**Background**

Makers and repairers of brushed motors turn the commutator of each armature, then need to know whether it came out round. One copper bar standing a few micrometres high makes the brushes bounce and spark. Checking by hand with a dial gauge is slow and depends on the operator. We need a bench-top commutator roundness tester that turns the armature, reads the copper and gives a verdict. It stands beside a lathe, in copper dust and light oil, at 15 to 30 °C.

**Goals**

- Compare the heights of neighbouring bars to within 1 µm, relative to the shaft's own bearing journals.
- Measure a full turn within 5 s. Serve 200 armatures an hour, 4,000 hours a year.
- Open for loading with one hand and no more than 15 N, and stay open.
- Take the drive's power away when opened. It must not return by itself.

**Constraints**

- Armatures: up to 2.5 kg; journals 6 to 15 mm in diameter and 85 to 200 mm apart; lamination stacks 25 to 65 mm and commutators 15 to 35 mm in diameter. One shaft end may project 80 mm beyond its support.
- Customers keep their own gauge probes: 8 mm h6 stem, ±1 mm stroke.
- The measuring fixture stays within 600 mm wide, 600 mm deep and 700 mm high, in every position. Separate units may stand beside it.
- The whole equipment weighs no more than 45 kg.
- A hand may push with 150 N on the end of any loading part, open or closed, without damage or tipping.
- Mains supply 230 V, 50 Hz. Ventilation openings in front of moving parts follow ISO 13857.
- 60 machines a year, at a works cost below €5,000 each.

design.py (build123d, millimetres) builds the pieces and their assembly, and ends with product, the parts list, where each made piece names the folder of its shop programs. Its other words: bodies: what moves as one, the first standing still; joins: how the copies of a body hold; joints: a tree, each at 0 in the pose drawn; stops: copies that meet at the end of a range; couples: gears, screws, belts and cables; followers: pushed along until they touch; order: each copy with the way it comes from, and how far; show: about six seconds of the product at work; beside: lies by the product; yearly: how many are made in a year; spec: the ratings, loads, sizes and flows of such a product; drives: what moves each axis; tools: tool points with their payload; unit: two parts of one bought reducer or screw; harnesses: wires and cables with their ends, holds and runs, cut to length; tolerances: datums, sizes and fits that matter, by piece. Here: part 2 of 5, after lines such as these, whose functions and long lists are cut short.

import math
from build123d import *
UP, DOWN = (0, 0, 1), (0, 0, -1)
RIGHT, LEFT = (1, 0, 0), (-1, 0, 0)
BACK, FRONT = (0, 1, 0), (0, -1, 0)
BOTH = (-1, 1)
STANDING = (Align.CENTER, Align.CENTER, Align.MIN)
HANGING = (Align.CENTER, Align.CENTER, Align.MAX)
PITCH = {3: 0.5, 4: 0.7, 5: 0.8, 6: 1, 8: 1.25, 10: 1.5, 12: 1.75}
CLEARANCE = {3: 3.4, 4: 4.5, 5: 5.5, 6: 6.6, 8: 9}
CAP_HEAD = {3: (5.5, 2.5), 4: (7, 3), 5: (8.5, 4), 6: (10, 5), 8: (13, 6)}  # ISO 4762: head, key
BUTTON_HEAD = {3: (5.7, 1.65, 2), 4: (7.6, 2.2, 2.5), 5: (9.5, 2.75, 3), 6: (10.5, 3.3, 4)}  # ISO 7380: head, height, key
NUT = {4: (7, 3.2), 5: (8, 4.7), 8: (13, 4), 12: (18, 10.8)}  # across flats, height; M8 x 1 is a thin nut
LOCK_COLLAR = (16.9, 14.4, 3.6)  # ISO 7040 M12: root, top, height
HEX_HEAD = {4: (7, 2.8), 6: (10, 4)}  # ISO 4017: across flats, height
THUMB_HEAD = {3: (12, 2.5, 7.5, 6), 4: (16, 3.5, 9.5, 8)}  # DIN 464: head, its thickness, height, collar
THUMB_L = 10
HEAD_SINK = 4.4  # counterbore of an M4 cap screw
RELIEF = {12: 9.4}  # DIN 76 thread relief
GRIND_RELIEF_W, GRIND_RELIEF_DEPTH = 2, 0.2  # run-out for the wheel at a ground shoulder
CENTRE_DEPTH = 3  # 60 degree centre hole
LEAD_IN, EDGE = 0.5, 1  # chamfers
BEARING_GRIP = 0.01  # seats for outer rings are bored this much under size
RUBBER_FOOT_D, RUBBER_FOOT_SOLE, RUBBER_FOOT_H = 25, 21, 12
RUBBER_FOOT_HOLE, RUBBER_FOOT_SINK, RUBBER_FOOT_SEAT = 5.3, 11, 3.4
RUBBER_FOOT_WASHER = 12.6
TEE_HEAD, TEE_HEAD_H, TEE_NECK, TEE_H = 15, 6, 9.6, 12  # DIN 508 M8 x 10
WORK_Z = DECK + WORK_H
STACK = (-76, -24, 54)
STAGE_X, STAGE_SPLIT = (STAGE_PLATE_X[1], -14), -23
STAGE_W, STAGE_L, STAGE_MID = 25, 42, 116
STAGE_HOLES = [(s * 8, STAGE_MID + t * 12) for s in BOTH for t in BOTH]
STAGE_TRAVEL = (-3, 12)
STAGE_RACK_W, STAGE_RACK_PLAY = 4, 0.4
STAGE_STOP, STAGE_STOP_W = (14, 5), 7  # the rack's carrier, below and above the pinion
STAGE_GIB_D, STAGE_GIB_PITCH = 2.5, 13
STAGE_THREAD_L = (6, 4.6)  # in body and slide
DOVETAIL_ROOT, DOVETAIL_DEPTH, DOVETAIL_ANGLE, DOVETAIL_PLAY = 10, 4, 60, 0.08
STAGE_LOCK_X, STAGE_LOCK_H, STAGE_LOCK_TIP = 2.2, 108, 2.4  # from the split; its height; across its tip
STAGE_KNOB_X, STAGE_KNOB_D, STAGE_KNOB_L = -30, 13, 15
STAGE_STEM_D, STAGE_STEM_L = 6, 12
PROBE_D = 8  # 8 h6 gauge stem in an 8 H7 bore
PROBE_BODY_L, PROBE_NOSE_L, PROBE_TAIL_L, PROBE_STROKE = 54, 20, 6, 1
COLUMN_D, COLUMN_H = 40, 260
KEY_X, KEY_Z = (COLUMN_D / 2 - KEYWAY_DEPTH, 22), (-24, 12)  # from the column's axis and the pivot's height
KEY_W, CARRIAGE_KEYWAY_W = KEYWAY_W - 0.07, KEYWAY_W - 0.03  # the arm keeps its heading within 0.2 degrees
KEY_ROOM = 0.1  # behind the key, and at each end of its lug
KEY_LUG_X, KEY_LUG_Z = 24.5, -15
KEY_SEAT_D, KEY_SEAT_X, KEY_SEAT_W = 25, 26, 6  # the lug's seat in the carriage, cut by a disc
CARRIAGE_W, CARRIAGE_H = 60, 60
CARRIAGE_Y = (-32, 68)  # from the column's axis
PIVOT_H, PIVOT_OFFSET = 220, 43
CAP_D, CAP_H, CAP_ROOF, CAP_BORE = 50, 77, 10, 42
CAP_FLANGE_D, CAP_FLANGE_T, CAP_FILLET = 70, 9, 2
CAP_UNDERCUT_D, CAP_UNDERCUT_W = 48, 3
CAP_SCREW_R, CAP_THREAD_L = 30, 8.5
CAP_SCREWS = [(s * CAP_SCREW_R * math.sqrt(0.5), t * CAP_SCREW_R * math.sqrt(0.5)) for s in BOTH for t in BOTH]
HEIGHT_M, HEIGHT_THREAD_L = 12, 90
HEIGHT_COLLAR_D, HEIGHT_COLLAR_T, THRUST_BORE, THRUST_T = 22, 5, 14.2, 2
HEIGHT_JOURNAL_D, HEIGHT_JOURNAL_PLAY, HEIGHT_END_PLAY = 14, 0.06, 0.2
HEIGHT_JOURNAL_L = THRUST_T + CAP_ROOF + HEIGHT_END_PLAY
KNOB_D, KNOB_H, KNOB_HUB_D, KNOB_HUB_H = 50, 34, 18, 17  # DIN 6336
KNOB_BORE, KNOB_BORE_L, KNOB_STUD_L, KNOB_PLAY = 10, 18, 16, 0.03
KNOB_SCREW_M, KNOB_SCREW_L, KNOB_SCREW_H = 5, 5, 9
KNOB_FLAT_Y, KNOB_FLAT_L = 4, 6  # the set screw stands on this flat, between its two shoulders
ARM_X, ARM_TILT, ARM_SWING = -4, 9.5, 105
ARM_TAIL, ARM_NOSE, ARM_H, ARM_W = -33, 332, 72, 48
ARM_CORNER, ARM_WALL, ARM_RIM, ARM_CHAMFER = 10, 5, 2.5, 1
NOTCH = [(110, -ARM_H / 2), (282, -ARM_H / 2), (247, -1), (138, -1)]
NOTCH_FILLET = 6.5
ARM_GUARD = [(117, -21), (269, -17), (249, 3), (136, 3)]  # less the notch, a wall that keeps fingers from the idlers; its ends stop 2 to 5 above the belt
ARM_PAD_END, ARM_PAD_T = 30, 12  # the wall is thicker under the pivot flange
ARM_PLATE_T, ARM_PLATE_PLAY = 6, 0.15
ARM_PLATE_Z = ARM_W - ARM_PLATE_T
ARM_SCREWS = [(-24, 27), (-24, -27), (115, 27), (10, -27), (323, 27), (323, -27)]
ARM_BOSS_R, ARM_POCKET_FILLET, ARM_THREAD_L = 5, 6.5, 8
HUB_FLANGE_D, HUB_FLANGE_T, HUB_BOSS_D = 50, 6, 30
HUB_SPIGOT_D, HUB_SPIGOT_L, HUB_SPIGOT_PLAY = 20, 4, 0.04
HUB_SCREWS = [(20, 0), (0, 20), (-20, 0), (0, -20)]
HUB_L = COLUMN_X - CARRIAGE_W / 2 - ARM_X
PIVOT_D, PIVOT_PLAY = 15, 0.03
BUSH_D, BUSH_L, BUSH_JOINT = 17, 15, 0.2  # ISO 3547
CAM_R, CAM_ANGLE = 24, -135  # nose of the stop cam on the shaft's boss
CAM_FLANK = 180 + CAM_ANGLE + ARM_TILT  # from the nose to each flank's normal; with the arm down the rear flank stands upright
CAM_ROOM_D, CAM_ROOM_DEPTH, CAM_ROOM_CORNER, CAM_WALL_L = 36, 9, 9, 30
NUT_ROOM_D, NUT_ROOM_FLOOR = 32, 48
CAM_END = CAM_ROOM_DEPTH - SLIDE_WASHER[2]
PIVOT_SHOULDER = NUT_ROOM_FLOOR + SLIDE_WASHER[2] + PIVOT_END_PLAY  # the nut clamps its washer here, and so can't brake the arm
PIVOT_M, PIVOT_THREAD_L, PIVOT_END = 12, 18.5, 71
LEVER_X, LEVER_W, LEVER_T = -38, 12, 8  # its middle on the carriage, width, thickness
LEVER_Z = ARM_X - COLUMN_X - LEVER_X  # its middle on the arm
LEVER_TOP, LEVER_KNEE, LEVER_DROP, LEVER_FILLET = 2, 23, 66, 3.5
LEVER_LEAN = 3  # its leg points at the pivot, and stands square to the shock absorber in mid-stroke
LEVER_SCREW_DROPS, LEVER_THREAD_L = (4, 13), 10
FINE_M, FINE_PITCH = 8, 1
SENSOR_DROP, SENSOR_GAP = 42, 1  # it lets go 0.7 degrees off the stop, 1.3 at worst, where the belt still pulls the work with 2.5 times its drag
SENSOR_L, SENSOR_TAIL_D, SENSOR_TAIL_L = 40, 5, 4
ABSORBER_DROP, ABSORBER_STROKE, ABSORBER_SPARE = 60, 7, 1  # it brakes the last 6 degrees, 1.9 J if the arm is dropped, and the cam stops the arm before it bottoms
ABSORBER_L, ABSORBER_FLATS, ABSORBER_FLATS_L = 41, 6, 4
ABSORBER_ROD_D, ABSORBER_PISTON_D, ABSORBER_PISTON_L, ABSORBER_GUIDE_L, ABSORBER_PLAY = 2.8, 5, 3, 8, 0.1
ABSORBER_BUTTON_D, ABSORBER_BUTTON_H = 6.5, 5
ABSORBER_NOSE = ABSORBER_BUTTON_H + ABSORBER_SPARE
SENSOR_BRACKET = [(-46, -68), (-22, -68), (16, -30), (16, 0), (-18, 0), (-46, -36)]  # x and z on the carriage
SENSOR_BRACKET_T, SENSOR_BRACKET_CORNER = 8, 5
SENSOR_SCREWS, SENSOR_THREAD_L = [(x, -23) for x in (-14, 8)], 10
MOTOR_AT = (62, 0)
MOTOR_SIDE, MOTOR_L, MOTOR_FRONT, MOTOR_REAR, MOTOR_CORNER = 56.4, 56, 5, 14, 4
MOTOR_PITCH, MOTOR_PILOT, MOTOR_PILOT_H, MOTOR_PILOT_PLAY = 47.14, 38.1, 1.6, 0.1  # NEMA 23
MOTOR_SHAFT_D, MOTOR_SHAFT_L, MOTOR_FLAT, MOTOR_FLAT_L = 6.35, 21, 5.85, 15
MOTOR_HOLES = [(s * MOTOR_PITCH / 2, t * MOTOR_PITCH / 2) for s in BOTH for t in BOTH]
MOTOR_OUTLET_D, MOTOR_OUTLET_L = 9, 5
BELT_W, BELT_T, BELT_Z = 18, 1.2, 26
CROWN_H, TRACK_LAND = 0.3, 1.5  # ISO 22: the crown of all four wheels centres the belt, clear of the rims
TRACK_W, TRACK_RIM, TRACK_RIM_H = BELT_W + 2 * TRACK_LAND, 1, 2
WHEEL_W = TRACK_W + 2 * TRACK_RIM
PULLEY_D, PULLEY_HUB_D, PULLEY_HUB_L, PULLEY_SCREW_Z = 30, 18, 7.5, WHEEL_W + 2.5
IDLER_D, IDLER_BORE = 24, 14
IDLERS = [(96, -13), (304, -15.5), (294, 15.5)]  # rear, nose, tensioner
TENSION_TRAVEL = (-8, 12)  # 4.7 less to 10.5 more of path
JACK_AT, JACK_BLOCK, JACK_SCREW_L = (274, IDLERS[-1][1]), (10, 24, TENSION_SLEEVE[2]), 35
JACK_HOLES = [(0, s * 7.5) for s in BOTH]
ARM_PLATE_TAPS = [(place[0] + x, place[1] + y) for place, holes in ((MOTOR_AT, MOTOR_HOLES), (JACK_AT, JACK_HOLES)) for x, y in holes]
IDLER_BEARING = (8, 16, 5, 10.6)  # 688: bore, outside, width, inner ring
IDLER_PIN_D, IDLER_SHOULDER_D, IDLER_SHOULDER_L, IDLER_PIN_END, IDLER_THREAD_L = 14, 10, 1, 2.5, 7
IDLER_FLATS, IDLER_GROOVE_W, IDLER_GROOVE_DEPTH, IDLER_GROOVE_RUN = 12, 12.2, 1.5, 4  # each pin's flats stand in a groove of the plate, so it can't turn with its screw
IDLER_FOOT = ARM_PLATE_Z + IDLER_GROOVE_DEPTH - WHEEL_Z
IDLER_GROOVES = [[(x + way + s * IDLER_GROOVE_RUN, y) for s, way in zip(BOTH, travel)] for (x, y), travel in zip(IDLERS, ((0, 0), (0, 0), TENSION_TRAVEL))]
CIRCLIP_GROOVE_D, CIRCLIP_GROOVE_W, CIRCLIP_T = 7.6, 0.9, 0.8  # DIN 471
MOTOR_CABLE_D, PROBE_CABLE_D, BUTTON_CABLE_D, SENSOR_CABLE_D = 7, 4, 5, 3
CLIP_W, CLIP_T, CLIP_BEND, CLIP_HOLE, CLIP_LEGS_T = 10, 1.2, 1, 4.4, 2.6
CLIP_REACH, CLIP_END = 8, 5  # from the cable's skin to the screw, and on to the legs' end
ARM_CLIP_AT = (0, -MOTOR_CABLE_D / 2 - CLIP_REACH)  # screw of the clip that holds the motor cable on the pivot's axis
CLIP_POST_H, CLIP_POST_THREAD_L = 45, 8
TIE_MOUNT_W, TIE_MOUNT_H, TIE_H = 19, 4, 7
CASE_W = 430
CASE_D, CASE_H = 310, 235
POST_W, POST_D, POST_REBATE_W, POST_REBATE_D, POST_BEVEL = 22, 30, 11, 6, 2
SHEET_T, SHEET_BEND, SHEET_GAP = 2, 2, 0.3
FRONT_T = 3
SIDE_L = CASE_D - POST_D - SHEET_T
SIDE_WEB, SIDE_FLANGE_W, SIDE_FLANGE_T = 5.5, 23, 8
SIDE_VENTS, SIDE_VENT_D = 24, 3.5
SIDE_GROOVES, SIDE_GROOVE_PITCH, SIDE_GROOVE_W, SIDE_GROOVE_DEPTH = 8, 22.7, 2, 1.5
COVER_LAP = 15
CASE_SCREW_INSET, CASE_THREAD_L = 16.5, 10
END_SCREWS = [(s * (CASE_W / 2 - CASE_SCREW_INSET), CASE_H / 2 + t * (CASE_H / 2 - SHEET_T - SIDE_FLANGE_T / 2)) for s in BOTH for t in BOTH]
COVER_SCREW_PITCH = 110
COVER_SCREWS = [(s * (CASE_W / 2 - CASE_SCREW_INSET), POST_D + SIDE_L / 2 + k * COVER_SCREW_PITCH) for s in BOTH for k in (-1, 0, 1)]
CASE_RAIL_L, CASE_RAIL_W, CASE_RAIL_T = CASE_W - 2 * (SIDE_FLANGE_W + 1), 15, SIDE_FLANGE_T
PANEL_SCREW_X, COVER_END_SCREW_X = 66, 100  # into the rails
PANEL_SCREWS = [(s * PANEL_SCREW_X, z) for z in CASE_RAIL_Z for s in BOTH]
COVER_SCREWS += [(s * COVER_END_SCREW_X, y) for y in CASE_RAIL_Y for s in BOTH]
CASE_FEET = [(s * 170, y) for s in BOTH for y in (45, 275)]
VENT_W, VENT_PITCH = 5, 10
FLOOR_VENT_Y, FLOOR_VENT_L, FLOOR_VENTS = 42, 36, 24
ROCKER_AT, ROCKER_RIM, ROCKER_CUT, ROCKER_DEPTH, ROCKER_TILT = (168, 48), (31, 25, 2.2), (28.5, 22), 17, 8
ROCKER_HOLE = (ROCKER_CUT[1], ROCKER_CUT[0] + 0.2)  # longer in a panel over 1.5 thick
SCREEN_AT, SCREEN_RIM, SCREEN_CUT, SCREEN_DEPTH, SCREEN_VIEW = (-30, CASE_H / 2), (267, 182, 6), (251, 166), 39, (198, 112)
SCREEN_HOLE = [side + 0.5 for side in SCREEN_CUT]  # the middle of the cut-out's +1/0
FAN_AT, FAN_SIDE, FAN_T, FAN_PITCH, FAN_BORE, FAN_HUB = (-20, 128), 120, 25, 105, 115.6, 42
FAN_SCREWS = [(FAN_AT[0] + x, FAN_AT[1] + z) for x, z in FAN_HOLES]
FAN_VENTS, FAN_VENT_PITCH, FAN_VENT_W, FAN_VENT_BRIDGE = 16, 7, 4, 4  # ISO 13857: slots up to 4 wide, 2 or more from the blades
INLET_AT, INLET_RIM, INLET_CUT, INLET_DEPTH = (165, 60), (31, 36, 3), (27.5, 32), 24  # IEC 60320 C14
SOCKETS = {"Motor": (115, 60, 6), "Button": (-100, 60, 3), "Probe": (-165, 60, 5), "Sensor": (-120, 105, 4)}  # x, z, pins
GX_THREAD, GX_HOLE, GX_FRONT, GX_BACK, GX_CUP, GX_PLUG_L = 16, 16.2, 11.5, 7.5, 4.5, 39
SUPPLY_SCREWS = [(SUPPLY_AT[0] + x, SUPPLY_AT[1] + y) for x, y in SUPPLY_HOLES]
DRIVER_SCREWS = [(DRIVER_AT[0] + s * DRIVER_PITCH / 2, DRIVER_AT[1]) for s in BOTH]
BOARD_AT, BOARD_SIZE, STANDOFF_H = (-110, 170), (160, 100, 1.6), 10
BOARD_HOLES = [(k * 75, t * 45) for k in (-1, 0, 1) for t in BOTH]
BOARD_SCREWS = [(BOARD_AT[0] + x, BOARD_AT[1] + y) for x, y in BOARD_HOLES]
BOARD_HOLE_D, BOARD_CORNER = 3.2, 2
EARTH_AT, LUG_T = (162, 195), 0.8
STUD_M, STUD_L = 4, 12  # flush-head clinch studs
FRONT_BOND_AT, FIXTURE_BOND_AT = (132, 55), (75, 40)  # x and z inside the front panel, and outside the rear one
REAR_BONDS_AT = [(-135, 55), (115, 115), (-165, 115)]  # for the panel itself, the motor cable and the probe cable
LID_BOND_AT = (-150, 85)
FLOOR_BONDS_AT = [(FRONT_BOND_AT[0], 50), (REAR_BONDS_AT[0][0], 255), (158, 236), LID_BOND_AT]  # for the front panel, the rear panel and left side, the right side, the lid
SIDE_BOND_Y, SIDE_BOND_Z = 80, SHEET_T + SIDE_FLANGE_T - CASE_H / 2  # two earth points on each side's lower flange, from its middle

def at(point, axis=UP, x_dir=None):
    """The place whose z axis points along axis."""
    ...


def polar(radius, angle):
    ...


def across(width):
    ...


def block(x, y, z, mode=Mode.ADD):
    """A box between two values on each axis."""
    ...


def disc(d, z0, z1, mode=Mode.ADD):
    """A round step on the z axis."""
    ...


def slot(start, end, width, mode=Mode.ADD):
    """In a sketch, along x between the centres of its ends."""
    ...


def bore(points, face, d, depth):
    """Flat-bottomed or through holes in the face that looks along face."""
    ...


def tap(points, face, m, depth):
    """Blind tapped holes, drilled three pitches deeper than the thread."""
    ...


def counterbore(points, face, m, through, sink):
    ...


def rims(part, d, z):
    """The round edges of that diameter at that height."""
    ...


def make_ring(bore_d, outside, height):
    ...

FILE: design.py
def make_height_screw():
    """Origin on the collar's top, which carries the cap."""
    tip, top = -HEIGHT_COLLAR_T - HEIGHT_THREAD_L, HEIGHT_JOURNAL_L + KNOB_STUD_L
    relief, stud = -HEIGHT_COLLAR_T - 2 * PITCH[HEIGHT_M], KNOB_BORE - KNOB_PLAY
    with BuildPart() as screw:
        disc(HEIGHT_M, tip, relief)
        disc(RELIEF[HEIGHT_M], relief, 0)
        disc(HEIGHT_COLLAR_D, -HEIGHT_COLLAR_T, 0)
        disc(HEIGHT_JOURNAL_D - HEIGHT_JOURNAL_PLAY, 0, HEIGHT_JOURNAL_L)
        disc(stud, 0, top)
        chamfer(rims(screw, HEIGHT_M, tip) + rims(screw, stud, top), EDGE)
        chamfer(rims(screw, HEIGHT_JOURNAL_D - HEIGHT_JOURNAL_PLAY, HEIGHT_JOURNAL_L), LEAD_IN)
        with Locations((0, 0, HEIGHT_JOURNAL_L + KNOB_SCREW_H)):
            block(across(KNOB_BORE), (KNOB_FLAT_Y, KNOB_BORE), across(KNOB_FLAT_L), Mode.SUBTRACT)
    return screw.part


def make_thrust_washer():
    return make_ring(THRUST_BORE, HEIGHT_COLLAR_D, THRUST_T)


def cam_room():
    """On the carriage's left face, open below. Its two flat walls are the arm's stops."""
    walls = []
    for normal, way in ((CAM_ANGLE + ARM_TILT - CAM_FLANK, 90), (CAM_ANGLE + ARM_TILT + CAM_FLANK + ARM_SWING, -90)):
        root = Vector(polar(HUB_BOSS_D / 2, normal))
        walls.append((root, root + Vector(polar(CAM_WALL_L, normal + way))))
    with BuildSketch(Plane(at((-CARRIAGE_W / 2, PIVOT_OFFSET, 0), LEFT, FRONT))) as room:
        Polygon(walls[0][0], *[(far.X, -CARRIAGE_H) for _, far in walls], *reversed(walls[1]), align=None)
        fillet(room.vertices().group_by(Axis.X)[-1].sort_by(Axis.Y)[-1], CAM_ROOM_CORNER)
        Circle(CAM_ROOM_D / 2)
    return room.sketch


def make_carriage():
    """Origin on the column's axis, at the pivot's height."""
    side = CARRIAGE_W / 2
    with BuildPart() as carriage:
        block(across(CARRIAGE_W), CARRIAGE_Y, across(CARRIAGE_H))
        chamfer(carriage.edges(), EDGE)
        disc(COLUMN_D, *across(CARRIAGE_H), Mode.SUBTRACT)  # H7
        chamfer(rims(carriage, COLUMN_D, -CARRIAGE_H / 2), EDGE)
        block((0, KEY_X[1] + KEY_ROOM), across(CARRIAGE_KEYWAY_W), across(CARRIAGE_H), Mode.SUBTRACT)
        with Locations((KEY_SEAT_X - KEY_SEAT_D / 2, 0, KEY_LUG_Z)):
            disc(KEY_SEAT_D, *across(KEY_SEAT_W), Mode.SUBTRACT)
        bore([(side, 0, 0)], RIGHT, 8, side)
        extrude(cam_room(), amount=CAM_ROOM_DEPTH, dir=RIGHT, mode=Mode.SUBTRACT)
        bore([(side, PIVOT_OFFSET, 0)], RIGHT, NUT_ROOM_D, CARRIAGE_W - NUT_ROOM_FLOOR)
        bore([(side, PIVOT_OFFSET, 0)], RIGHT, BUSH_D, CARRIAGE_W)  # H7, plain right through, so that worn bushes can be pressed out
        chamfer(carriage.edges(Select.LAST).filter_by(GeomType.CIRCLE), LEAD_IN)
        tap([(x, CARRIAGE_Y[1], z) for x, z in SENSOR_SCREWS], BACK, 4, SENSOR_THREAD_L)
        tap([(x, y, CARRIAGE_H / 2) for x, y in CAP_SCREWS], UP, 4, CAP_THREAD_L)
    return carriage.part


def make_sensor_bracket():
    """Origin as for the carriage, on whose back it lies. It carries the arm sensor and the shock absorber."""
    back = CARRIAGE_Y[1] + SENSOR_BRACKET_T
    with BuildPart() as bracket:
        with BuildSketch(Plane.XZ.offset(-back)) as outline:
            Polygon(*SENSOR_BRACKET, align=None)
            fillet(outline.vertices(), SENSOR_BRACKET_CORNER)
        extrude(amount=SENSOR_BRACKET_T)
        bore([(LEVER_X, back, -drop) for drop in (SENSOR_DROP, ABSORBER_DROP)], BACK, FINE_M, SENSOR_BRACKET_T)
        bore([(x, back, z) for x, z in SENSOR_SCREWS], BACK, CLEARANCE[4], SENSOR_BRACKET_T)
    return bracket.part


def make_column_cap():
    """Takes the column's end when the carriage goes down; the flange is cut flush with the carriage."""
    with BuildPart() as cap:
        disc(CAP_FLANGE_D, 0, CAP_FLANGE_T)
        block(across(CARRIAGE_W), CARRIAGE_Y, (0, CAP_FLANGE_T), Mode.INTERSECT)
        disc(CAP_UNDERCUT_D, 0, CAP_H)
        disc(CAP_D, CAP_FLANGE_T + CAP_UNDERCUT_W, CAP_H)
        fillet(rims(cap, CAP_D, CAP_H), CAP_FILLET)
        disc(CAP_BORE, 0, CAP_H - CAP_ROOF, Mode.SUBTRACT)
        disc(HEIGHT_JOURNAL_D, 0, CAP_H, Mode.SUBTRACT)  # H7
        counterbore([(x, y, CAP_FLANGE_T) for x, y in CAP_SCREWS], UP, 4, CAP_FLANGE_T, HEAD_SINK)
    return cap.part


# ---------------------------------------------------------------- Arm: origin on the pivot, in the housing's right face


def stop_cam():
    """The boss, drawn out to a nose between two flat flanks."""
    nose = polar(HUB_BOSS_D / 2 / math.cos(math.radians(CAM_FLANK)), CAM_ANGLE)
    with BuildSketch() as cam:
        Circle(HUB_BOSS_D / 2)
        Polygon(polar(HUB_BOSS_D / 2, CAM_ANGLE - CAM_FLANK), nose, polar(HUB_BOSS_D / 2, CAM_ANGLE + CAM_FLANK), align=None)
        Circle(CAM_R, mode=Mode.INTERSECT)
    return cam.sketch


def make_pivot_shaft():
    d = PIVOT_D - PIVOT_PLAY
    cam_end, seat_end, tip = [-HUB_L - depth for depth in (CAM_END, PIVOT_SHOULDER, PIVOT_END)]
    with BuildPart() as shaft:
        disc(HUB_SPIGOT_D - HUB_SPIGOT_PLAY, 0, HUB_SPIGOT_L)
        disc(HUB_FLANGE_D, -HUB_FLANGE_T, 0)
        chamfer(rims(shaft, HUB_FLANGE_D, -HUB_FLANGE_T), LEAD_IN)
        extrude(stop_cam(), amount=-cam_end, dir=DOWN)
        disc(d - 2 * GRIND_RELIEF_DEPTH, cam_end - GRIND_RELIEF_W, 0)
        disc(d, seat_end, cam_end - GRIND_RELIEF_W)  # ground, to run in both bushes
        disc(PIVOT_M, tip, 0)
        chamfer(rims(shaft, HUB_SPIGOT_D - HUB_SPIGOT_PLAY, HUB_SPIGOT_L) + rims(shaft, d, seat_end), LEAD_IN)
        chamfer(rims(shaft, PIVOT_M, tip), EDGE)
        with Locations(Rot(0, 0, -ARM_TILT)):
            tap([(-HUB_BOSS_D / 2, -drop, LEVER_Z) for drop in LEVER_SCREW_DROPS], LEFT, 4, LEVER_THREAD_L)
        with Locations(Pos(0, 0, HUB_SPIGOT_L), at((0, 0, tip), DOWN)):  # it is ground between centres
            Cone(0, CENTRE_DEPTH * math.tan(math.radians(30)), CENTRE_DEPTH, align=HANGING, mode=Mode.SUBTRACT)
        bore([(x, y, 0) for x, y in HUB_SCREWS], UP, CLEARANCE[4], HUB_FLANGE_T)
    return shaft.part


def lever_face(drop):
    """How far behind the pivot the leg's rear face lies, with the arm down."""
    return drop * math.tan(math.radians(LEVER_LEAN))


def make_arm_lever():
    """Cranked forward under the cam. Origin on the pivot's axis, in its middle; x is level with the arm down."""
    flank, heel = -HUB_BOSS_D / 2, LEVER_KNEE + LEVER_T
    front = [(flank, LEVER_TOP), (flank, -LEVER_KNEE), *[(LEVER_T - lever_face(drop), -drop) for drop in (LEVER_KNEE, LEVER_DROP)]]
    rear = [(flank - LEVER_T, LEVER_TOP), (flank - LEVER_T, -heel), *[(-lever_face(drop), -drop) for drop in (heel, LEVER_DROP)]]
    with BuildPart() as lever:
        with BuildSketch() as outline:
            Polygon(*rear, *reversed(front), align=None)
            for corners, radius in (((front[1], rear[2]), LEVER_FILLET), ((front[2], rear[1]), LEVER_FILLET + LEVER_T)):
                fillet([outline.vertices().sort_by_distance(corner)[0] for corner in corners], radius)
        extrude(amount=LEVER_W / 2, both=True)
        bore([(flank - LEVER_T, -drop, 0) for drop in LEVER_SCREW_DROPS], LEFT, CLEARANCE[4], LEVER_T)
    return lever.part


def arm_outline(inset):
    with BuildSketch() as outline:
        with Locations(((ARM_TAIL + ARM_NOSE) / 2, 0)):
            RectangleRounded(ARM_NOSE - ARM_TAIL - 2 * inset, ARM_H - 2 * inset, ARM_CORNER - inset)
    return outline.sketch


def arm_notch():
    with BuildSketch() as notch:
        Polygon(*NOTCH, align=None)
        fillet(notch.vertices().group_by(Axis.Y)[-1], NOTCH_FILLET)
    return notch.sketch


def arm_guard():
    """A wall round the notch, inside the belt's loop."""
    with BuildSketch() as guard:
        Polygon(*ARM_GUARD, align=None)
        add(arm_notch(), mode=Mode.SUBTRACT)
    return guard.sketch


def arm_pocket(start):
    """The room for the belt drive ahead of start, with a boss at each screw of the plate."""
    with BuildSketch() as pocket:
        with Locations((start, 0)):
            Rectangle(ARM_NOSE - ARM_WALL - start, ARM_H - 2 * ARM_WALL, align=(Align.MIN, Align.CENTER))
        with Locations(*ARM_SCREWS):
            Circle(ARM_BOSS_R, mode=Mode.SUBTRACT)
        add(pocket.faces().sort_by(SortBy.AREA)[-1], mode=Mode.REPLACE)
        fillet(pocket.vertices().filter_by(lambda v: abs(v.Y) > ARM_H / 2 - ARM_WALL - 0.001 or not start + 0.001 < v.X < ARM_NOSE - ARM_WALL - 0.001), ARM_POCKET_FILLET)
    return pocket.sketch


def make_arm_housing():
    with BuildPart() as housing:
        extrude(arm_outline(0), amount=ARM_W)
        chamfer(housing.edges().group_by(Axis.Z)[0], ARM_CHAMFER)
        for sketch, floor in ((arm_outline(ARM_RIM), ARM_PLATE_Z), (arm_pocket(ARM_TAIL + ARM_WALL), ARM_PAD_T), (arm_pocket(ARM_PAD_END), ARM_WALL), (arm_notch(), 0)):
            extrude(Pos(0, 0, floor) * sketch, amount=ARM_W - floor, dir=UP, mode=Mode.SUBTRACT)
        in_notch = housing.edges().filter_by(Axis.Z).filter_by_position(Axis.X, NOTCH[0][0] + EDGE, NOTCH[1][0] - EDGE)
        fillet(in_notch.filter_by(lambda e: abs(e.center().Y + ARM_H / 2 - ARM_WALL) < 0.001), EDGE)  # the notch would leave the lower wall sharp
        extrude(Pos(0, 0, ARM_WALL) * arm_guard(), amount=ARM_PLATE_Z - ARM_PLATE_PLAY - ARM_WALL, dir=UP)
        disc(HUB_SPIGOT_D, 0, ARM_PAD_T, Mode.SUBTRACT)  # H7
        bore([(x, y, 0) for x, y in HUB_SCREWS], DOWN, 4, ARM_PAD_T)
        tap([(x, y, ARM_PLATE_Z) for x, y in ARM_SCREWS], UP, 4, ARM_THREAD_L)
    return housing.part


def make_arm_plate():
    """Closes the housing on the left, and carries the NEMA 23 motor and the idlers."""
    with BuildPart() as plate:
        with BuildSketch(Plane.XY.offset(ARM_PLATE_Z)):
            add(arm_outline(ARM_RIM + ARM_PLATE_PLAY))
            add(arm_notch(), mode=Mode.SUBTRACT)
            with Locations(MOTOR_AT):
                Circle((MOTOR_PILOT + MOTOR_PILOT_PLAY) / 2, mode=Mode.SUBTRACT)
            with Locations(IDLERS[-1]):
                slot(*[(way, 0) for way in TENSION_TRAVEL], CLEARANCE[4], Mode.SUBTRACT)
        extrude(amount=ARM_PLATE_T)
        with BuildSketch(Plane.XY.offset(ARM_PLATE_Z)):
            for ends in IDLER_GROOVES:
                slot(*ends, IDLER_GROOVE_W)
        extrude(amount=IDLER_GROOVE_DEPTH, mode=Mode.SUBTRACT)
        bore([(x, y, ARM_W) for x, y in (*ARM_PLATE_TAPS, ARM_CLIP_AT)], UP, 4, ARM_PLATE_T)
        bore([(x, y, ARM_W) for x, y in IDLERS[:-1] + ARM_SCREWS], UP, CLEARANCE[4], ARM_PLATE_T)
    return plate.part


def make_jack_block():
    """Stands on the outside of the arm plate, so that the belt is tensioned with the arm closed up."""
    length, _, height = JACK_BLOCK
    with BuildPart() as part:
        Box(*JACK_BLOCK, align=STANDING)
        chamfer(part.edges().filter_by(Axis.Z), EDGE)
        bore([(x, y, height) for x, y in JACK_HOLES], UP, CLEARANCE[4], height)
        bore([(length / 2, 0, height / 2)], RIGHT, 4, length)
    return part.part


def wheel_section(d):
    """Half the section of a wheel whose track, between two rims, is crowned to that diameter."""
    land, rim = d / 2 - CROWN_H, d / 2 + TRACK_RIM_H
    low = [(0, 0), (rim, 0), (rim, TRACK_RIM), (land, TRACK_RIM), (land, TRACK_RIM + TRACK_LAND)]
    high = [(r, WHEEL_W - z) for r, z in reversed(low)]
    with BuildSketch(Plane.XZ) as section:
        with BuildLine():
            Polyline(*high, *low)
            ThreePointArc(low[-1], (d / 2, WHEEL_W / 2), high[0])
        make_face()
    return section.sketch


def make_drive_pulley():
    with BuildPart() as pulley:
        revolve(wheel_section(PULLEY_D), axis=Axis.Z)
        disc(PULLEY_HUB_D, 0, WHEEL_W + PULLEY_HUB_L)
        disc(MOTOR_SHAFT_D, 0, WHEEL_W + PULLEY_HUB_L, Mode.SUBTRACT)  # H7
        chamfer(rims(pulley, MOTOR_SHAFT_D, WHEEL_W + PULLEY_HUB_L), LEAD_IN)
        bore([(0, PULLEY_HUB_D / 2, PULLEY_SCREW_Z)], BACK, 4, PULLEY_HUB_D / 2)
    return pulley.part


def make_idler():
    seat, width = IDLER_BEARING[1] - BEARING_GRIP, IDLER_BEARING[2]
    with BuildPart() as idler:
        revolve(wheel_section(IDLER_D), axis=Axis.Z)
        disc(IDLER_BORE, 0, WHEEL_W, Mode.SUBTRACT)
        disc(seat, 0, width, Mode.SUBTRACT)  # seats for 688 bearings
        disc(seat, WHEEL_W - width, WHEEL_W, Mode.SUBTRACT)
        chamfer(rims(idler, seat, 0) + rims(idler, seat, WHEEL_W), LEAD_IN)
    return idler.part


def make_idler_pin():
    """Origin at the idler's outer face."""
    with BuildPart() as pin:
        disc(IDLER_PIN_D, WHEEL_W + IDLER_SHOULDER_L, IDLER_FOOT)
        block(across(2 * IDLER_PIN_D), across(IDLER_FLATS), (0, IDLER_FOOT), Mode.INTERSECT)
        disc(IDLER_SHOULDER_D, WHEEL_W, IDLER_FOOT)
        disc(CIRCLIP_GROOVE_D, -CIRCLIP_GROOVE_W, IDLER_FOOT)  # one groove for the circlip, one for the grinding wheel
        disc(IDLER_BEARING[0], 0, WHEEL_W - CIRCLIP_GROOVE_W)  # ground h6, for two 688 bearings
        disc(IDLER_BEARING[0], -IDLER_PIN_END, -CIRCLIP_GROOVE_W)
        chamfer(rims(pin, IDLER_BEARING[0], -IDLER_PIN_END), LEAD_IN)
        tap([(0, 0, IDLER_FOOT)], UP, 4, IDLER_THREAD_L)
    return pin.part


# ---------------------------------------------------------------- Control case


def case_side_section():
    """A grooved profile with a stepped flange above and below."""
    top, step, lap = CASE_H / 2 - SHEET_T, SHEET_T + SHEET_GAP, CASE_H / 2 - COVER_LAP - SHEET_GAP
    half = [(0, lap), (-step, lap), (-step, top - SHEET_BEND), (-step - SHEET_BEND, top), (-SIDE_FLANGE_W, top), (-SIDE_FLANGE_W, top - SIDE_FLANGE_T), (-SIDE_WEB, top - SIDE_FLANGE_T)]
    with BuildSketch(Plane.XZ) as section:
        Polygon(*half, *[(x, -z) for x, z in reversed(half)], align=None)
        with GridLocations(0, SIDE_GROOVE_PITCH, 1, SIDE_GROOVES):
            Rectangle(2 * SIDE_GROOVE_DEPTH, SIDE_GROOVE_W, mode=Mode.SUBTRACT)
    return section.sketch


def make_case_side():
    """Origin in the middle of the outer face."""
    top = CASE_H / 2 - SHEET_T
    with BuildPart() as side:
        extrude(case_side_section(), amount=SIDE_L / 2, both=True)
        for s in BOTH:
            tap([(-CASE_SCREW_INSET, s * SIDE_L / 2, t * (top - SIDE_FLANGE_T / 2)) for t in BOTH], (0, s, 0), 4, CASE_THREAD_L)
            bore([(-CASE_SCREW_INSET, k * COVER_SCREW_PITCH, s * top) for k in (-1, 0, 1)], (0, 0, s), 4, SIDE_FLANGE_T)
        bore([(-CASE_SCREW_INSET, s * SIDE_BOND_Y, SIDE_BOND_Z) for s in BOTH], UP, 4, SIDE_FLANGE_T)
        with Locations(at((0, 0, top - SIDE_FLANGE_T / 2), RIGHT)), GridLocations(VENT_PITCH, 0, SIDE_VENTS, 1):
            Hole(SIDE_VENT_D / 2)
    return side.part


def make_case_post():
    """Origin half way up the outer front edge."""
    with BuildPart() as post:
        block((-POST_W, 0), (0, POST_D), across(CASE_H))
        chamfer(post.edges().filter_by(Axis.Z).group_by(Axis.Y)[0].sort_by(Axis.X)[-1], POST_BEVEL)
        block((-POST_W, POST_REBATE_W - POST_W), (0, POST_REBATE_D), across(CASE_H), Mode.SUBTRACT)
        bore([(-CASE_SCREW_INSET, POST_D, z - CASE_H / 2) for x, z in END_SCREWS if x > 0], BACK, CLEARANCE[4], POST_D)
        tap([(-CASE_SCREW_INSET, POST_D, 0)], BACK, 4, CASE_THREAD_L)  # earth point
    return post.part


def make_case_rail():
    """Ties the edge of a panel to the lid or the floor."""
    with BuildPart() as rail:
        Box(CASE_RAIL_L, CASE_RAIL_W, CASE_RAIL_T)
        bore([(s * PANEL_SCREW_X, CASE_RAIL_W / 2, 0) for s in BOTH], BACK, 4, CASE_RAIL_W)
        bore([(s * COVER_END_SCREW_X, 0, CASE_RAIL_T / 2) for s in BOTH], UP, 4, CASE_RAIL_T)
    return rail.part


def cover_tongue_and_holes():
    """Lid and floor reach forward between the posts."""
    block(across(CASE_W - 2 * (POST_W + SHEET_GAP)), (POST_REBATE_D + SHEET_GAP, POST_D + SHEET_GAP), (0, SHEET_T))
    bore([(x, y, 0) for x, y in COVER_SCREWS], DOWN, CLEARANCE[4], SHEET_T)


def make_case_lid():
    """Inner face up."""
    with BuildPart() as lid:
        block(across(CASE_W - 2 * (POST_W - POST_REBATE_W)), (POST_D + SHEET_GAP, POST_D + SIDE_L - SHEET_GAP), (0, SHEET_T))
        cover_tongue_and_holes()
        bore([(-LID_BOND_AT[0], LID_BOND_AT[1], 0)], DOWN, STUD_M, SHEET_T)
    return lid.part


def make_case_floor():
    with BuildPart() as floor:
        with BuildSketch(Plane.XZ.offset(-POST_D - SIDE_L / 2)):
            with Locations((0, COVER_LAP)):
                RectangleRounded(CASE_W, 2 * COVER_LAP, SHEET_BEND + SHEET_T)
                RectangleRounded(CASE_W - 2 * SHEET_T, 2 * (COVER_LAP - SHEET_T), SHEET_BEND, mode=Mode.SUBTRACT)
                Rectangle(CASE_W, COVER_LAP, align=(Align.CENTER, Align.MIN), mode=Mode.SUBTRACT)
        extrude(amount=SIDE_L / 2 - SHEET_GAP, both=True)
        cover_tongue_and_holes()
        with BuildSketch():
            with Locations((0, FLOOR_VENT_Y)), GridLocations(VENT_PITCH, 0, FLOOR_VENTS, 1):
                SlotOverall(FLOOR_VENT_L, VENT_W, rotation=90)
            for m, points in ((5, CASE_FEET), (4, DRIVER_SCREWS), (3, SUPPLY_SCREWS + BOARD_SCREWS)):
                with Locations(*points):
                    Circle(CLEARANCE[m] / 2)
            with Locations(EARTH_AT, *FLOOR_BONDS_AT):
                Circle(STUD_M / 2)
        extrude(amount=SHEET_T, mode=Mode.SUBTRACT)
    return floor.part


def make_front_panel():
    """Origin under the middle of its inner face."""
    with BuildPart() as panel:
        with BuildSketch(Plane.XZ):
            with Locations((0, CASE_H / 2)):
                RectangleRounded(CASE_W - 2 * (POST_W - POST_REBATE_W + SHEET_GAP), CASE_H, 1)
            with Locations(*END_SCREWS, *PANEL_SCREWS):
                Circle(CLEARANCE[4] / 2, mode=Mode.SUBTRACT)
            with Locations(FRONT_BOND_AT):
                Circle(STUD_M / 2, mode=Mode.SUBTRACT)
            for place, cut in ((SCREEN_AT, SCREEN_HOLE), (ROCKER_AT, ROCKER_HOLE)):
                with Locations(place):
                    Rectangle(*cut, mode=Mode.SUBTRACT)
        extrude(amount=FRONT_T)
    return panel.part


def make_rear_panel():
    """Origin under the middle of its outer face."""
    with BuildPart() as panel:
        with BuildSketch(Plane.XZ):
            with Locations((0, CASE_H / 2)):
                RectangleRounded(CASE_W, CASE_H, SHEET_BEND + SHEET_T)
            with Locations(*END_SCREWS, *PANEL_SCREWS, *FAN_SCREWS):
                Circle(CLEARANCE[4] / 2, mode=Mode.SUBTRACT)
            with Locations(*REAR_BONDS_AT, FIXTURE_BOND_AT):
                Circle(STUD_M / 2, mode=Mode.SUBTRACT)
            with Locations(*[(x, z) for x, z, _ in SOCKETS.values()]):
                Circle(GX_HOLE / 2, mode=Mode.SUBTRACT)
            with Locations(INLET_AT):
                RectangleRounded(*INLET_CUT, 2, mode=Mode.SUBTRACT)
            for k in range(FAN_VENTS):  # finger guard of the fan
                x = (k - (FAN_VENTS - 1) / 2) * FAN_VENT_PITCH
                length = round(math.sqrt((FAN_BORE / 2) ** 2 - x**2) - FAN_VENT_BRIDGE / 2)
                with Locations(*[(FAN_AT[0] + x, FAN_AT[1] + s * (length + FAN_VENT_BRIDGE) / 2) for s in BOTH]):
                    SlotOverall(length, FAN_VENT_W, rotation=90, mode=Mode.SUBTRACT)
        extrude(amount=SHEET_T)
    return panel.part


def make_measuring_board():
    with BuildPart() as board:
        with BuildSketch():
            RectangleRounded(*BOARD_SIZE[:2], BOARD_CORNER)
            with Locations(*BOARD_HOLES):
                Circle(BOARD_HOLE_D / 2, mode=Mode.SUBTRACT)
        extrude(amount=BOARD_SIZE[2])
    return board.part


# ---------------------------------------------------------------- Standard parts


def shank(m, length):
    disc(m, -length + 0.6 * PITCH[m], 0)
    with Locations((0, 0, -length)):
        Cone(m / 2 - 0.6 * PITCH[m], m / 2, 0.6 * PITCH[m], align=STANDING)


def hexagon(flats, z):
    with BuildSketch(Plane.XY.offset(z)) as sketch:
        RegularPolygon(flats / 2, 6, major_radius=False)
    return sketch.sketch


def make_cap_screw(m, length):
    head, key = CAP_HEAD[m]
    with BuildPart() as screw:
        disc(head, 0, m)
        chamfer(rims(screw, head, m), m / 10)
        shank(m, length)
        extrude(hexagon(key, m), amount=-0.55 * m, mode=Mode.SUBTRACT)
    return screw.part


def make_button_screw(m, length):
    head, height, key = BUTTON_HEAD[m]
    with BuildPart() as screw:
        with BuildSketch(Plane.XZ):
            with BuildLine():
                Polyline((0.62 * key, height), (0, height), (0, 0), (head / 2, 0), (head / 2, 0.15 * height))
                RadiusArc((0.62 * key, height), (head / 2, 0.15 * height), 0.6 * head)
            make_face()
        revolve(axis=Axis.Z)
        shank(m, length)
        extrude(hexagon(key, height), amount=-0.6 * height, mode=Mode.SUBTRACT)
    return screw.part


def make_set_screw(m, length):
    with BuildPart() as screw:
        shank(m, length)
        extrude(hexagon(m / 2, 0), amount=-m / 2, mode=Mode.SUBTRACT)
    return screw.part


def make_stud(m, length):
    """Origin on its flush head."""
    with BuildPart() as stud:
        disc(m, 0, length)
        chamfer(rims(stud, m, length), 0.6 * PITCH[m])
    return stud.part


def hexagon_head(flats, height):
    with BuildPart() as head:
        disc(1.16 * flats, 0, height)
        chamfer(head.edges().filter_by(GeomType.CIRCLE), 0.07 * flats)
        extrude(hexagon(flats, 0), amount=height, mode=Mode.INTERSECT)
    return head.part


def make_hex_screw(m, length):
    with BuildPart() as screw:
        add(hexagon_head(*HEX_HEAD[m]))
        shank(m, length)
    return screw.part


def make_nut(m):
    with BuildPart() as nut:
        add(hexagon_head(*NUT[m]))
        Hole(m / 2)
    return nut.part


def make_lock_nut():
    root, top, height = LOCK_COLLAR
    with BuildPart() as nut:
        add(hexagon_head(*NUT[PIVOT_M]))
        with Locations((0, 0, NUT[PIVOT_M][1])):
            Cone(root / 2, top / 2, height, align=STANDING)
        Hole(PIVOT_M / 2)
    return nut.part


def make_tee_nut():
    """Origin on the shoulders."""
    with BuildPart() as nut:
        Box(TEE_HEAD, TEE_HEAD, TEE_HEAD_H, align=HANGING)
        Box(TEE_HEAD, TEE_NECK, TEE_H - TEE_HEAD_H, align=STANDING)
        Hole(8 / 2)
    return nut.part


def make_inner_ring(bearing):
    bore_d, _, width, ring = bearing
    return make_ring(bore_d, ring, width)


def make_outer_ring(bearing):
    """With its balls and shields."""
    _, outside, width, ring = bearing
    return make_ring(ring + 0.2, outside, width)


def make_circlip():
    inner = CIRCLIP_GROOVE_D / 2
    with BuildPart() as ring:
        with BuildSketch():
            with Locations((0, 0.3)):
                Circle(inner + 1.2)
            with Locations(*[(s * 2.1, -inner - 1.2) for s in BOTH]):  # lugs for the pliers
                RectangleRounded(2.4, 3.6, 0.8)
                Circle(0.6, mode=Mode.SUBTRACT)
            Circle(inner, mode=Mode.SUBTRACT)
            Rectangle(1.9, 2 * inner, align=(Align.CENTER, Align.MAX), mode=Mode.SUBTRACT)
        extrude(amount=CIRCLIP_T)
    return ring.part


def make_bush():
    """Wrapped from strip, with its joint at -y."""
    with BuildPart() as bush:
        add(make_ring(PIVOT_D, BUSH_D, BUSH_L))
        chamfer(bush.edges().filter_by(GeomType.CIRCLE), 0.2)
        block(across(BUSH_JOINT), (-BUSH_D, 0), (0, BUSH_L), Mode.SUBTRACT)
    return bush.part


def make_absorber_body():
    """Origin on its button's face, with the arm down."""
    tail, chamber = ABSORBER_NOSE + ABSORBER_L, ABSORBER_NOSE + ABSORBER_GUIDE_L
    with BuildPart() as body:
        disc(FINE_M, ABSORBER_NOSE, tail - ABSORBER_FLATS_L)
        chamfer(body.edges().filter_by(GeomType.CIRCLE), LEAD_IN)
        extrude(hexagon(ABSORBER_FLATS, tail), amount=-ABSORBER_FLATS_L)
        disc(ABSORBER_ROD_D + ABSORBER_PLAY, 0, chamber, Mode.SUBTRACT)
        disc(ABSORBER_PISTON_D + ABSORBER_PLAY, chamber, chamber + ABSORBER_STROKE + ABSORBER_PISTON_L, Mode.SUBTRACT)
    return body.part


def make_absorber_rod():
    piston = ABSORBER_BUTTON_H + ABSORBER_GUIDE_L + ABSORBER_STROKE
    with BuildPart() as rod:
        disc(ABSORBER_BUTTON_D, 0, ABSORBER_BUTTON_H)
        chamfer(rims(rod, ABSORBER_BUTTON_D, 0), EDGE)
        disc(ABSORBER_ROD_D, 0, piston)
        disc(ABSORBER_PISTON_D, piston, piston + ABSORBER_PISTON_L)
    return rod.part

def make_arm_sensor():
    """Origin on its sensing face."""
    with BuildPart() as sensor:
        disc(FINE_M, 0, SENSOR_L)
        chamfer(sensor.edges().filter_by(GeomType.CIRCLE), LEAD_IN)
        disc(SENSOR_TAIL_D, SENSOR_L, SENSOR_L + SENSOR_TAIL_L)
    return sensor.part


def make_rubber_foot():
    with BuildPart() as foot:
        Cone(RUBBER_FOOT_SOLE / 2, RUBBER_FOOT_D / 2, RUBBER_FOOT_H, align=HANGING)
        fillet(foot.edges().group_by(Axis.Z)[0], 1.2)
        disc(RUBBER_FOOT_HOLE, -RUBBER_FOOT_H, 0, Mode.SUBTRACT)
        disc(RUBBER_FOOT_SINK, -RUBBER_FOOT_H, -RUBBER_FOOT_SEAT, Mode.SUBTRACT)
        disc(RUBBER_FOOT_WASHER, -RUBBER_FOOT_SEAT, 1 - RUBBER_FOOT_SEAT, Mode.SUBTRACT)  # its washer is moulded in
    return foot.part


def make_rubber_foot_washer():
    with BuildPart() as washer:
        disc(RUBBER_FOOT_WASHER, -RUBBER_FOOT_SEAT, 1 - RUBBER_FOOT_SEAT)
        Hole(RUBBER_FOOT_HOLE / 2)
    return washer.part


def make_thumb_screw(m):
    head, thickness, height, collar = THUMB_HEAD[m]
    with BuildPart() as screw:
        disc(head, height - thickness, height)
        chamfer(screw.edges().filter_by(GeomType.CIRCLE), LEAD_IN)
        with Locations((0, 0, height)), PolarLocations(head / 2, 9 * m):
            Box(0.5, 0.5, thickness, rotation=(0, 0, 45), align=HANGING, mode=Mode.SUBTRACT)
        disc(collar, 0, height)
        shank(m, THUMB_L)
    return screw.part


def make_height_knob():
    with BuildPart() as knob:
        with BuildSketch(Plane.XY.offset(KNOB_HUB_H)) as star:
            Circle(KNOB_D / 2)
            with PolarLocations(KNOB_D * 0.56, 7):
                Circle(KNOB_D * 0.15, mode=Mode.SUBTRACT)
            fillet(star.vertices(), KNOB_D * 0.06)
        extrude(amount=KNOB_H - KNOB_HUB_H)
        fillet(knob.faces().sort_by(Axis.Z)[-1].edges(), 2.5)
        disc(KNOB_HUB_D, 0, KNOB_HUB_H)
        disc(KNOB_BORE, 0, KNOB_BORE_L, Mode.SUBTRACT)  # H7
        bore([(0, KNOB_HUB_D / 2, KNOB_SCREW_H)], BACK, KNOB_SCREW_M, KNOB_HUB_D / 2)
    return knob.part


def make_cable_clip(d):
    """A nylon P-clip: the cable runs along y above the origin, the screw stands at +x."""
    loop, bend = (d + CLIP_T) / 2, CLIP_BEND + CLIP_T / 2
    lower, upper, screw = CLIP_T / 2, CLIP_LEGS_T - CLIP_T / 2, d / 2 + CLIP_REACH
    fall = math.degrees(math.asin((lower + loop - upper - bend) / (loop + bend)))
    knee, _ = polar(loop + bend, fall)
    with BuildPart() as clip:
        with BuildLine(Plane.XZ) as path:
            Line((screw + CLIP_END, lower), (0, lower))
            CenterArc((0, lower + loop), loop, -90, -270 - fall)
            CenterArc((knee, upper + bend), bend, 180 - fall, 90 + fall)
            Line((knee, upper), (screw + CLIP_END, upper))
        with BuildSketch(Plane.YZ.offset(screw + CLIP_END)):
            with Locations((0, lower)):
                Rectangle(CLIP_W, CLIP_T)
        sweep(path=path.line)
        fillet(clip.edges().filter_by(Axis.Z).group_by(Axis.X)[-1], 0.4 * CLIP_W)
        bore([(screw, 0, CLIP_LEGS_T)], UP, CLIP_HOLE, CLIP_LEGS_T)
    return clip.part


def make_clip_post():
    with BuildPart() as post:
        extrude(Rot(0, 0, 30) * hexagon(NUT[4][0], 0), amount=CLIP_POST_H)
        shank(4, CLIP_POST_THREAD_L)
        bore([(0, 0, CLIP_POST_H)], UP, 4, CLIP_POST_THREAD_L)
    return post.part


def make_tie_mount():
    with BuildPart() as mount:
        Box(TIE_MOUNT_W, TIE_MOUNT_W, 1.5, align=STANDING)
        Box(8, 8, TIE_MOUNT_H, align=STANDING)
        block(across(8), across(4), (1.5, TIE_MOUNT_H - 1), Mode.SUBTRACT)
    return mount.part


# ---------------------------------------------------------------- Motor and belt


def motor_section(z):
    """The square body, with room for the screws' heads."""
    with BuildSketch(Plane.XY.offset(z)) as section:
        Rectangle(MOTOR_SIDE, MOTOR_SIDE)
        with GridLocations(MOTOR_SIDE, MOTOR_SIDE, 2, 2):
            RectangleRounded(19, 19, 4.8, mode=Mode.SUBTRACT)
    return section.sketch


def make_motor_flange():
    """Origin on the mounting face."""
    with BuildPart() as flange:
        Box(MOTOR_SIDE, MOTOR_SIDE, MOTOR_FRONT, align=HANGING)
        chamfer(flange.edges().filter_by(Axis.Z), MOTOR_CORNER)
        bore([(x, y, 0) for x, y in MOTOR_HOLES], UP, 5.1, MOTOR_FRONT)
        disc(MOTOR_PILOT, 0, MOTOR_PILOT_H)
        Hole((MOTOR_SHAFT_D + 0.1) / 2)
    return flange.part


def make_motor_stator():
    """The cable leaves along -x."""
    with BuildPart() as stator:
        extrude(motor_section(-MOTOR_L), amount=MOTOR_L - MOTOR_FRONT)
        disc(2 * MOTOR_SHAFT_D + 0.2, MOTOR_REAR - MOTOR_L, 0, Mode.SUBTRACT)
        with Locations(at((-MOTOR_SIDE / 2, 0, MOTOR_REAR / 2 - MOTOR_L), LEFT)):
            Cylinder(MOTOR_OUTLET_D / 2, MOTOR_OUTLET_L, align=STANDING)
    return stator.part


def make_motor_shaft():
    with BuildPart() as shaft:
        disc(2 * MOTOR_SHAFT_D, MOTOR_REAR - MOTOR_L + 0.1, -MOTOR_FRONT - 0.1)
        disc(MOTOR_SHAFT_D, -MOTOR_FRONT - 0.1, MOTOR_SHAFT_L)
        chamfer(rims(shaft, MOTOR_SHAFT_D, MOTOR_SHAFT_L), 0.4)
        block(across(MOTOR_SHAFT_D), (MOTOR_FLAT - MOTOR_SHAFT_D / 2, MOTOR_SHAFT_D), (MOTOR_SHAFT_L - MOTOR_FLAT_L, MOTOR_SHAFT_L), Mode.SUBTRACT)
    return shaft.part


def belt_loop(offset):
    """What the belt encloses at that offset from its inner face. The stack presses it from outside."""
    work = (ARM.inverse() * Pos(0, 0, WORK_Z)).position
    rear, nose, tensioner = [(Vector(p), IDLER_D / 2 + offset) for p in IDLERS]
    wheels = [(Vector(MOTOR_AT), PULLEY_D / 2 + offset), rear, (Vector(work.X, work.Y), offset - BELT_T - STACK[2] / 2), nose, tensioner]
    spans = []
    for (a, ra), (b, rb) in zip(wheels, wheels[1:] + wheels[:1]):
        outward = (b - a).normalized().rotate(Axis.Z, -math.degrees(math.acos((ra - rb) / (b - a).length)))
        spans.append((a + outward * ra, b + outward * rb))
    with BuildSketch() as loop:
        with BuildLine():
            for (start, end), (next_start, _) in zip(spans, spans[1:] + spans[:1]):
                Line(start, end)
                TangentArc(end, next_start, tangent=end - start)
        make_face()
    return loop.sketch


def make_belt():
    with BuildPart() as belt:  # it hugs the crowns, and is drawn flat across them
        extrude(belt_loop(BELT_T), amount=BELT_W / 2, both=True)
        extrude(belt_loop(0), amount=BELT_W / 2, both=True, mode=Mode.SUBTRACT)
    return belt.part


# ---------------------------------------------------------------- Dovetail stage and probe


def dovetail_flank(x):
    """Half the dovetail's width, so far from its root."""
    return DOVETAIL_ROOT / 2 + x / math.tan(math.radians(DOVETAIL_ANGLE))


def stage_dovetail(play):
    half = [(STAGE_SPLIT + x, -dovetail_flank(x) - play) for x in (0, DOVETAIL_DEPTH + play)]
    with BuildSketch(Plane.XY.offset(STAGE_MID)) as dovetail:
        Polygon(*half, *[(x, -y) for x, y in reversed(half)], align=None)
    return dovetail.sketch


def make_stage_body():
    with BuildPart() as body:
        block((STAGE_X[0], STAGE_SPLIT), across(STAGE_W), (STAGE_MID - STAGE_L / 2, STAGE_MID + STAGE_L / 2))
        extrude(stage_dovetail(0), amount=STAGE_L / 2, both=True)
        block((STAGE_KNOB_X + 2, STAGE_X[1]), across(STAGE_RACK_W + STAGE_RACK_PLAY), (STAGE_MID - STAGE_L / 2, STAGE_MID + STAGE_L / 2), Mode.SUBTRACT)
        pocket = (STAGE_MID - STAGE_STOP[0] + STAGE_TRAVEL[0], STAGE_MID + STAGE_STOP[1] + STAGE_TRAVEL[1])  # it ends the travel
        block((STAGE_KNOB_X + 2, STAGE_X[1]), across(STAGE_STOP_W + STAGE_RACK_PLAY), pocket, Mode.SUBTRACT)
        bore([(STAGE_KNOB_X, -STAGE_W / 2, STAGE_MID)], FRONT, STAGE_STEM_D + 0.1, STAGE_W)
        bore([(STAGE_X[0], y, z) for y, z in STAGE_HOLES], LEFT, 3, STAGE_THREAD_L[0])
    return body.part


def make_stage_slide():
    with BuildPart() as slide:
        block((STAGE_SPLIT + 0.05, STAGE_X[1]), across(STAGE_W), (STAGE_MID - STAGE_L / 2, STAGE_MID + STAGE_L / 2))
        extrude(stage_dovetail(DOVETAIL_PLAY), amount=STAGE_L / 2, both=True, mode=Mode.SUBTRACT)
        for width, (below, above) in ((STAGE_RACK_W, (STAGE_L / 2, STAGE_L / 2)), (STAGE_STOP_W, STAGE_STOP)):  # the rack and its carrier
            block((STAGE_KNOB_X + STAGE_STEM_D / 2 + 0.1, STAGE_X[1]), across(width), (STAGE_MID - below, STAGE_MID + above))
        for k in (-1, 0, 1):  # the gib's screws
            mouth = (STAGE_SPLIT + STAGE_LOCK_X, -STAGE_W / 2, STAGE_MID + k * STAGE_GIB_PITCH)
            bore([mouth], FRONT, STAGE_GIB_D, LEAD_IN)
            extrude(at(mouth, FRONT) * hexagon(STAGE_GIB_D / 2, 0), amount=-STAGE_GIB_D, mode=Mode.SUBTRACT)
        bore([(STAGE_X[1], y, z) for y, z in STAGE_HOLES], RIGHT, 3, STAGE_THREAD_L[1])
        bore([(STAGE_SPLIT + STAGE_LOCK_X, STAGE_W / 2, STAGE_LOCK_H)], BACK, 3, (STAGE_W - DOVETAIL_ROOT) / 2)  # for the lock screw
    return slide.part


def make_stage_knob():
    """With the pinion's shaft; origin on the stage's front face."""
    with BuildPart() as knob:
        disc(STAGE_KNOB_D, STAGE_STEM_L, STAGE_STEM_L + STAGE_KNOB_L)
        chamfer(knob.edges().filter_by(GeomType.CIRCLE), 0.8)
        with Locations((0, 0, STAGE_STEM_L)), PolarLocations(STAGE_KNOB_D / 2, 30):
            Box(0.5, 0.5, STAGE_KNOB_L, rotation=(0, 0, 45), align=STANDING, mode=Mode.SUBTRACT)
        disc(STAGE_STEM_D, -STAGE_W - 1, STAGE_STEM_L)
        disc(STAGE_STEM_D + 2, 0.1, 4)
        disc(STAGE_STEM_D + 2, -STAGE_W - 2, -STAGE_W - 0.1)
    return knob.part


def make_probe_body():
    """Origin at the tip, in mid-range."""
    nose = -PROBE_NOSE_L
    with BuildPart() as body:
        disc(PROBE_D, nose - PROBE_BODY_L, nose)
        chamfer(body.edges().filter_by(GeomType.CIRCLE), LEAD_IN)
        disc(PROBE_CABLE_D + 1.5, nose - PROBE_BODY_L - PROBE_TAIL_L, nose + 12)
        for k in range(4):  # folds of the boot
            disc(PROBE_D - 1, nose + 1 + 3 * k, nose + 2.5 + 3 * k)
        disc(3.1, 2 * nose, 0, Mode.SUBTRACT)
        disc(5.1, 2 * nose - PROBE_STROKE, 2 * nose + 10 + PROBE_STROKE, Mode.SUBTRACT)
    return body.part


def make_probe_plunger():
    """A broad domed carbide tip, M2.5, rides over the commutator's slots."""
    with BuildPart() as plunger:
        disc(5, -5, 0)
        with Locations((0, 0, -10)):
            Sphere(10, rotation=(90, 0, 0), mode=Mode.INTERSECT)
        disc(3, -2 * PROBE_NOSE_L, -5)
        disc(5, -2 * PROBE_NOSE_L, 10 - 2 * PROBE_NOSE_L)  # core
    return plunger.part
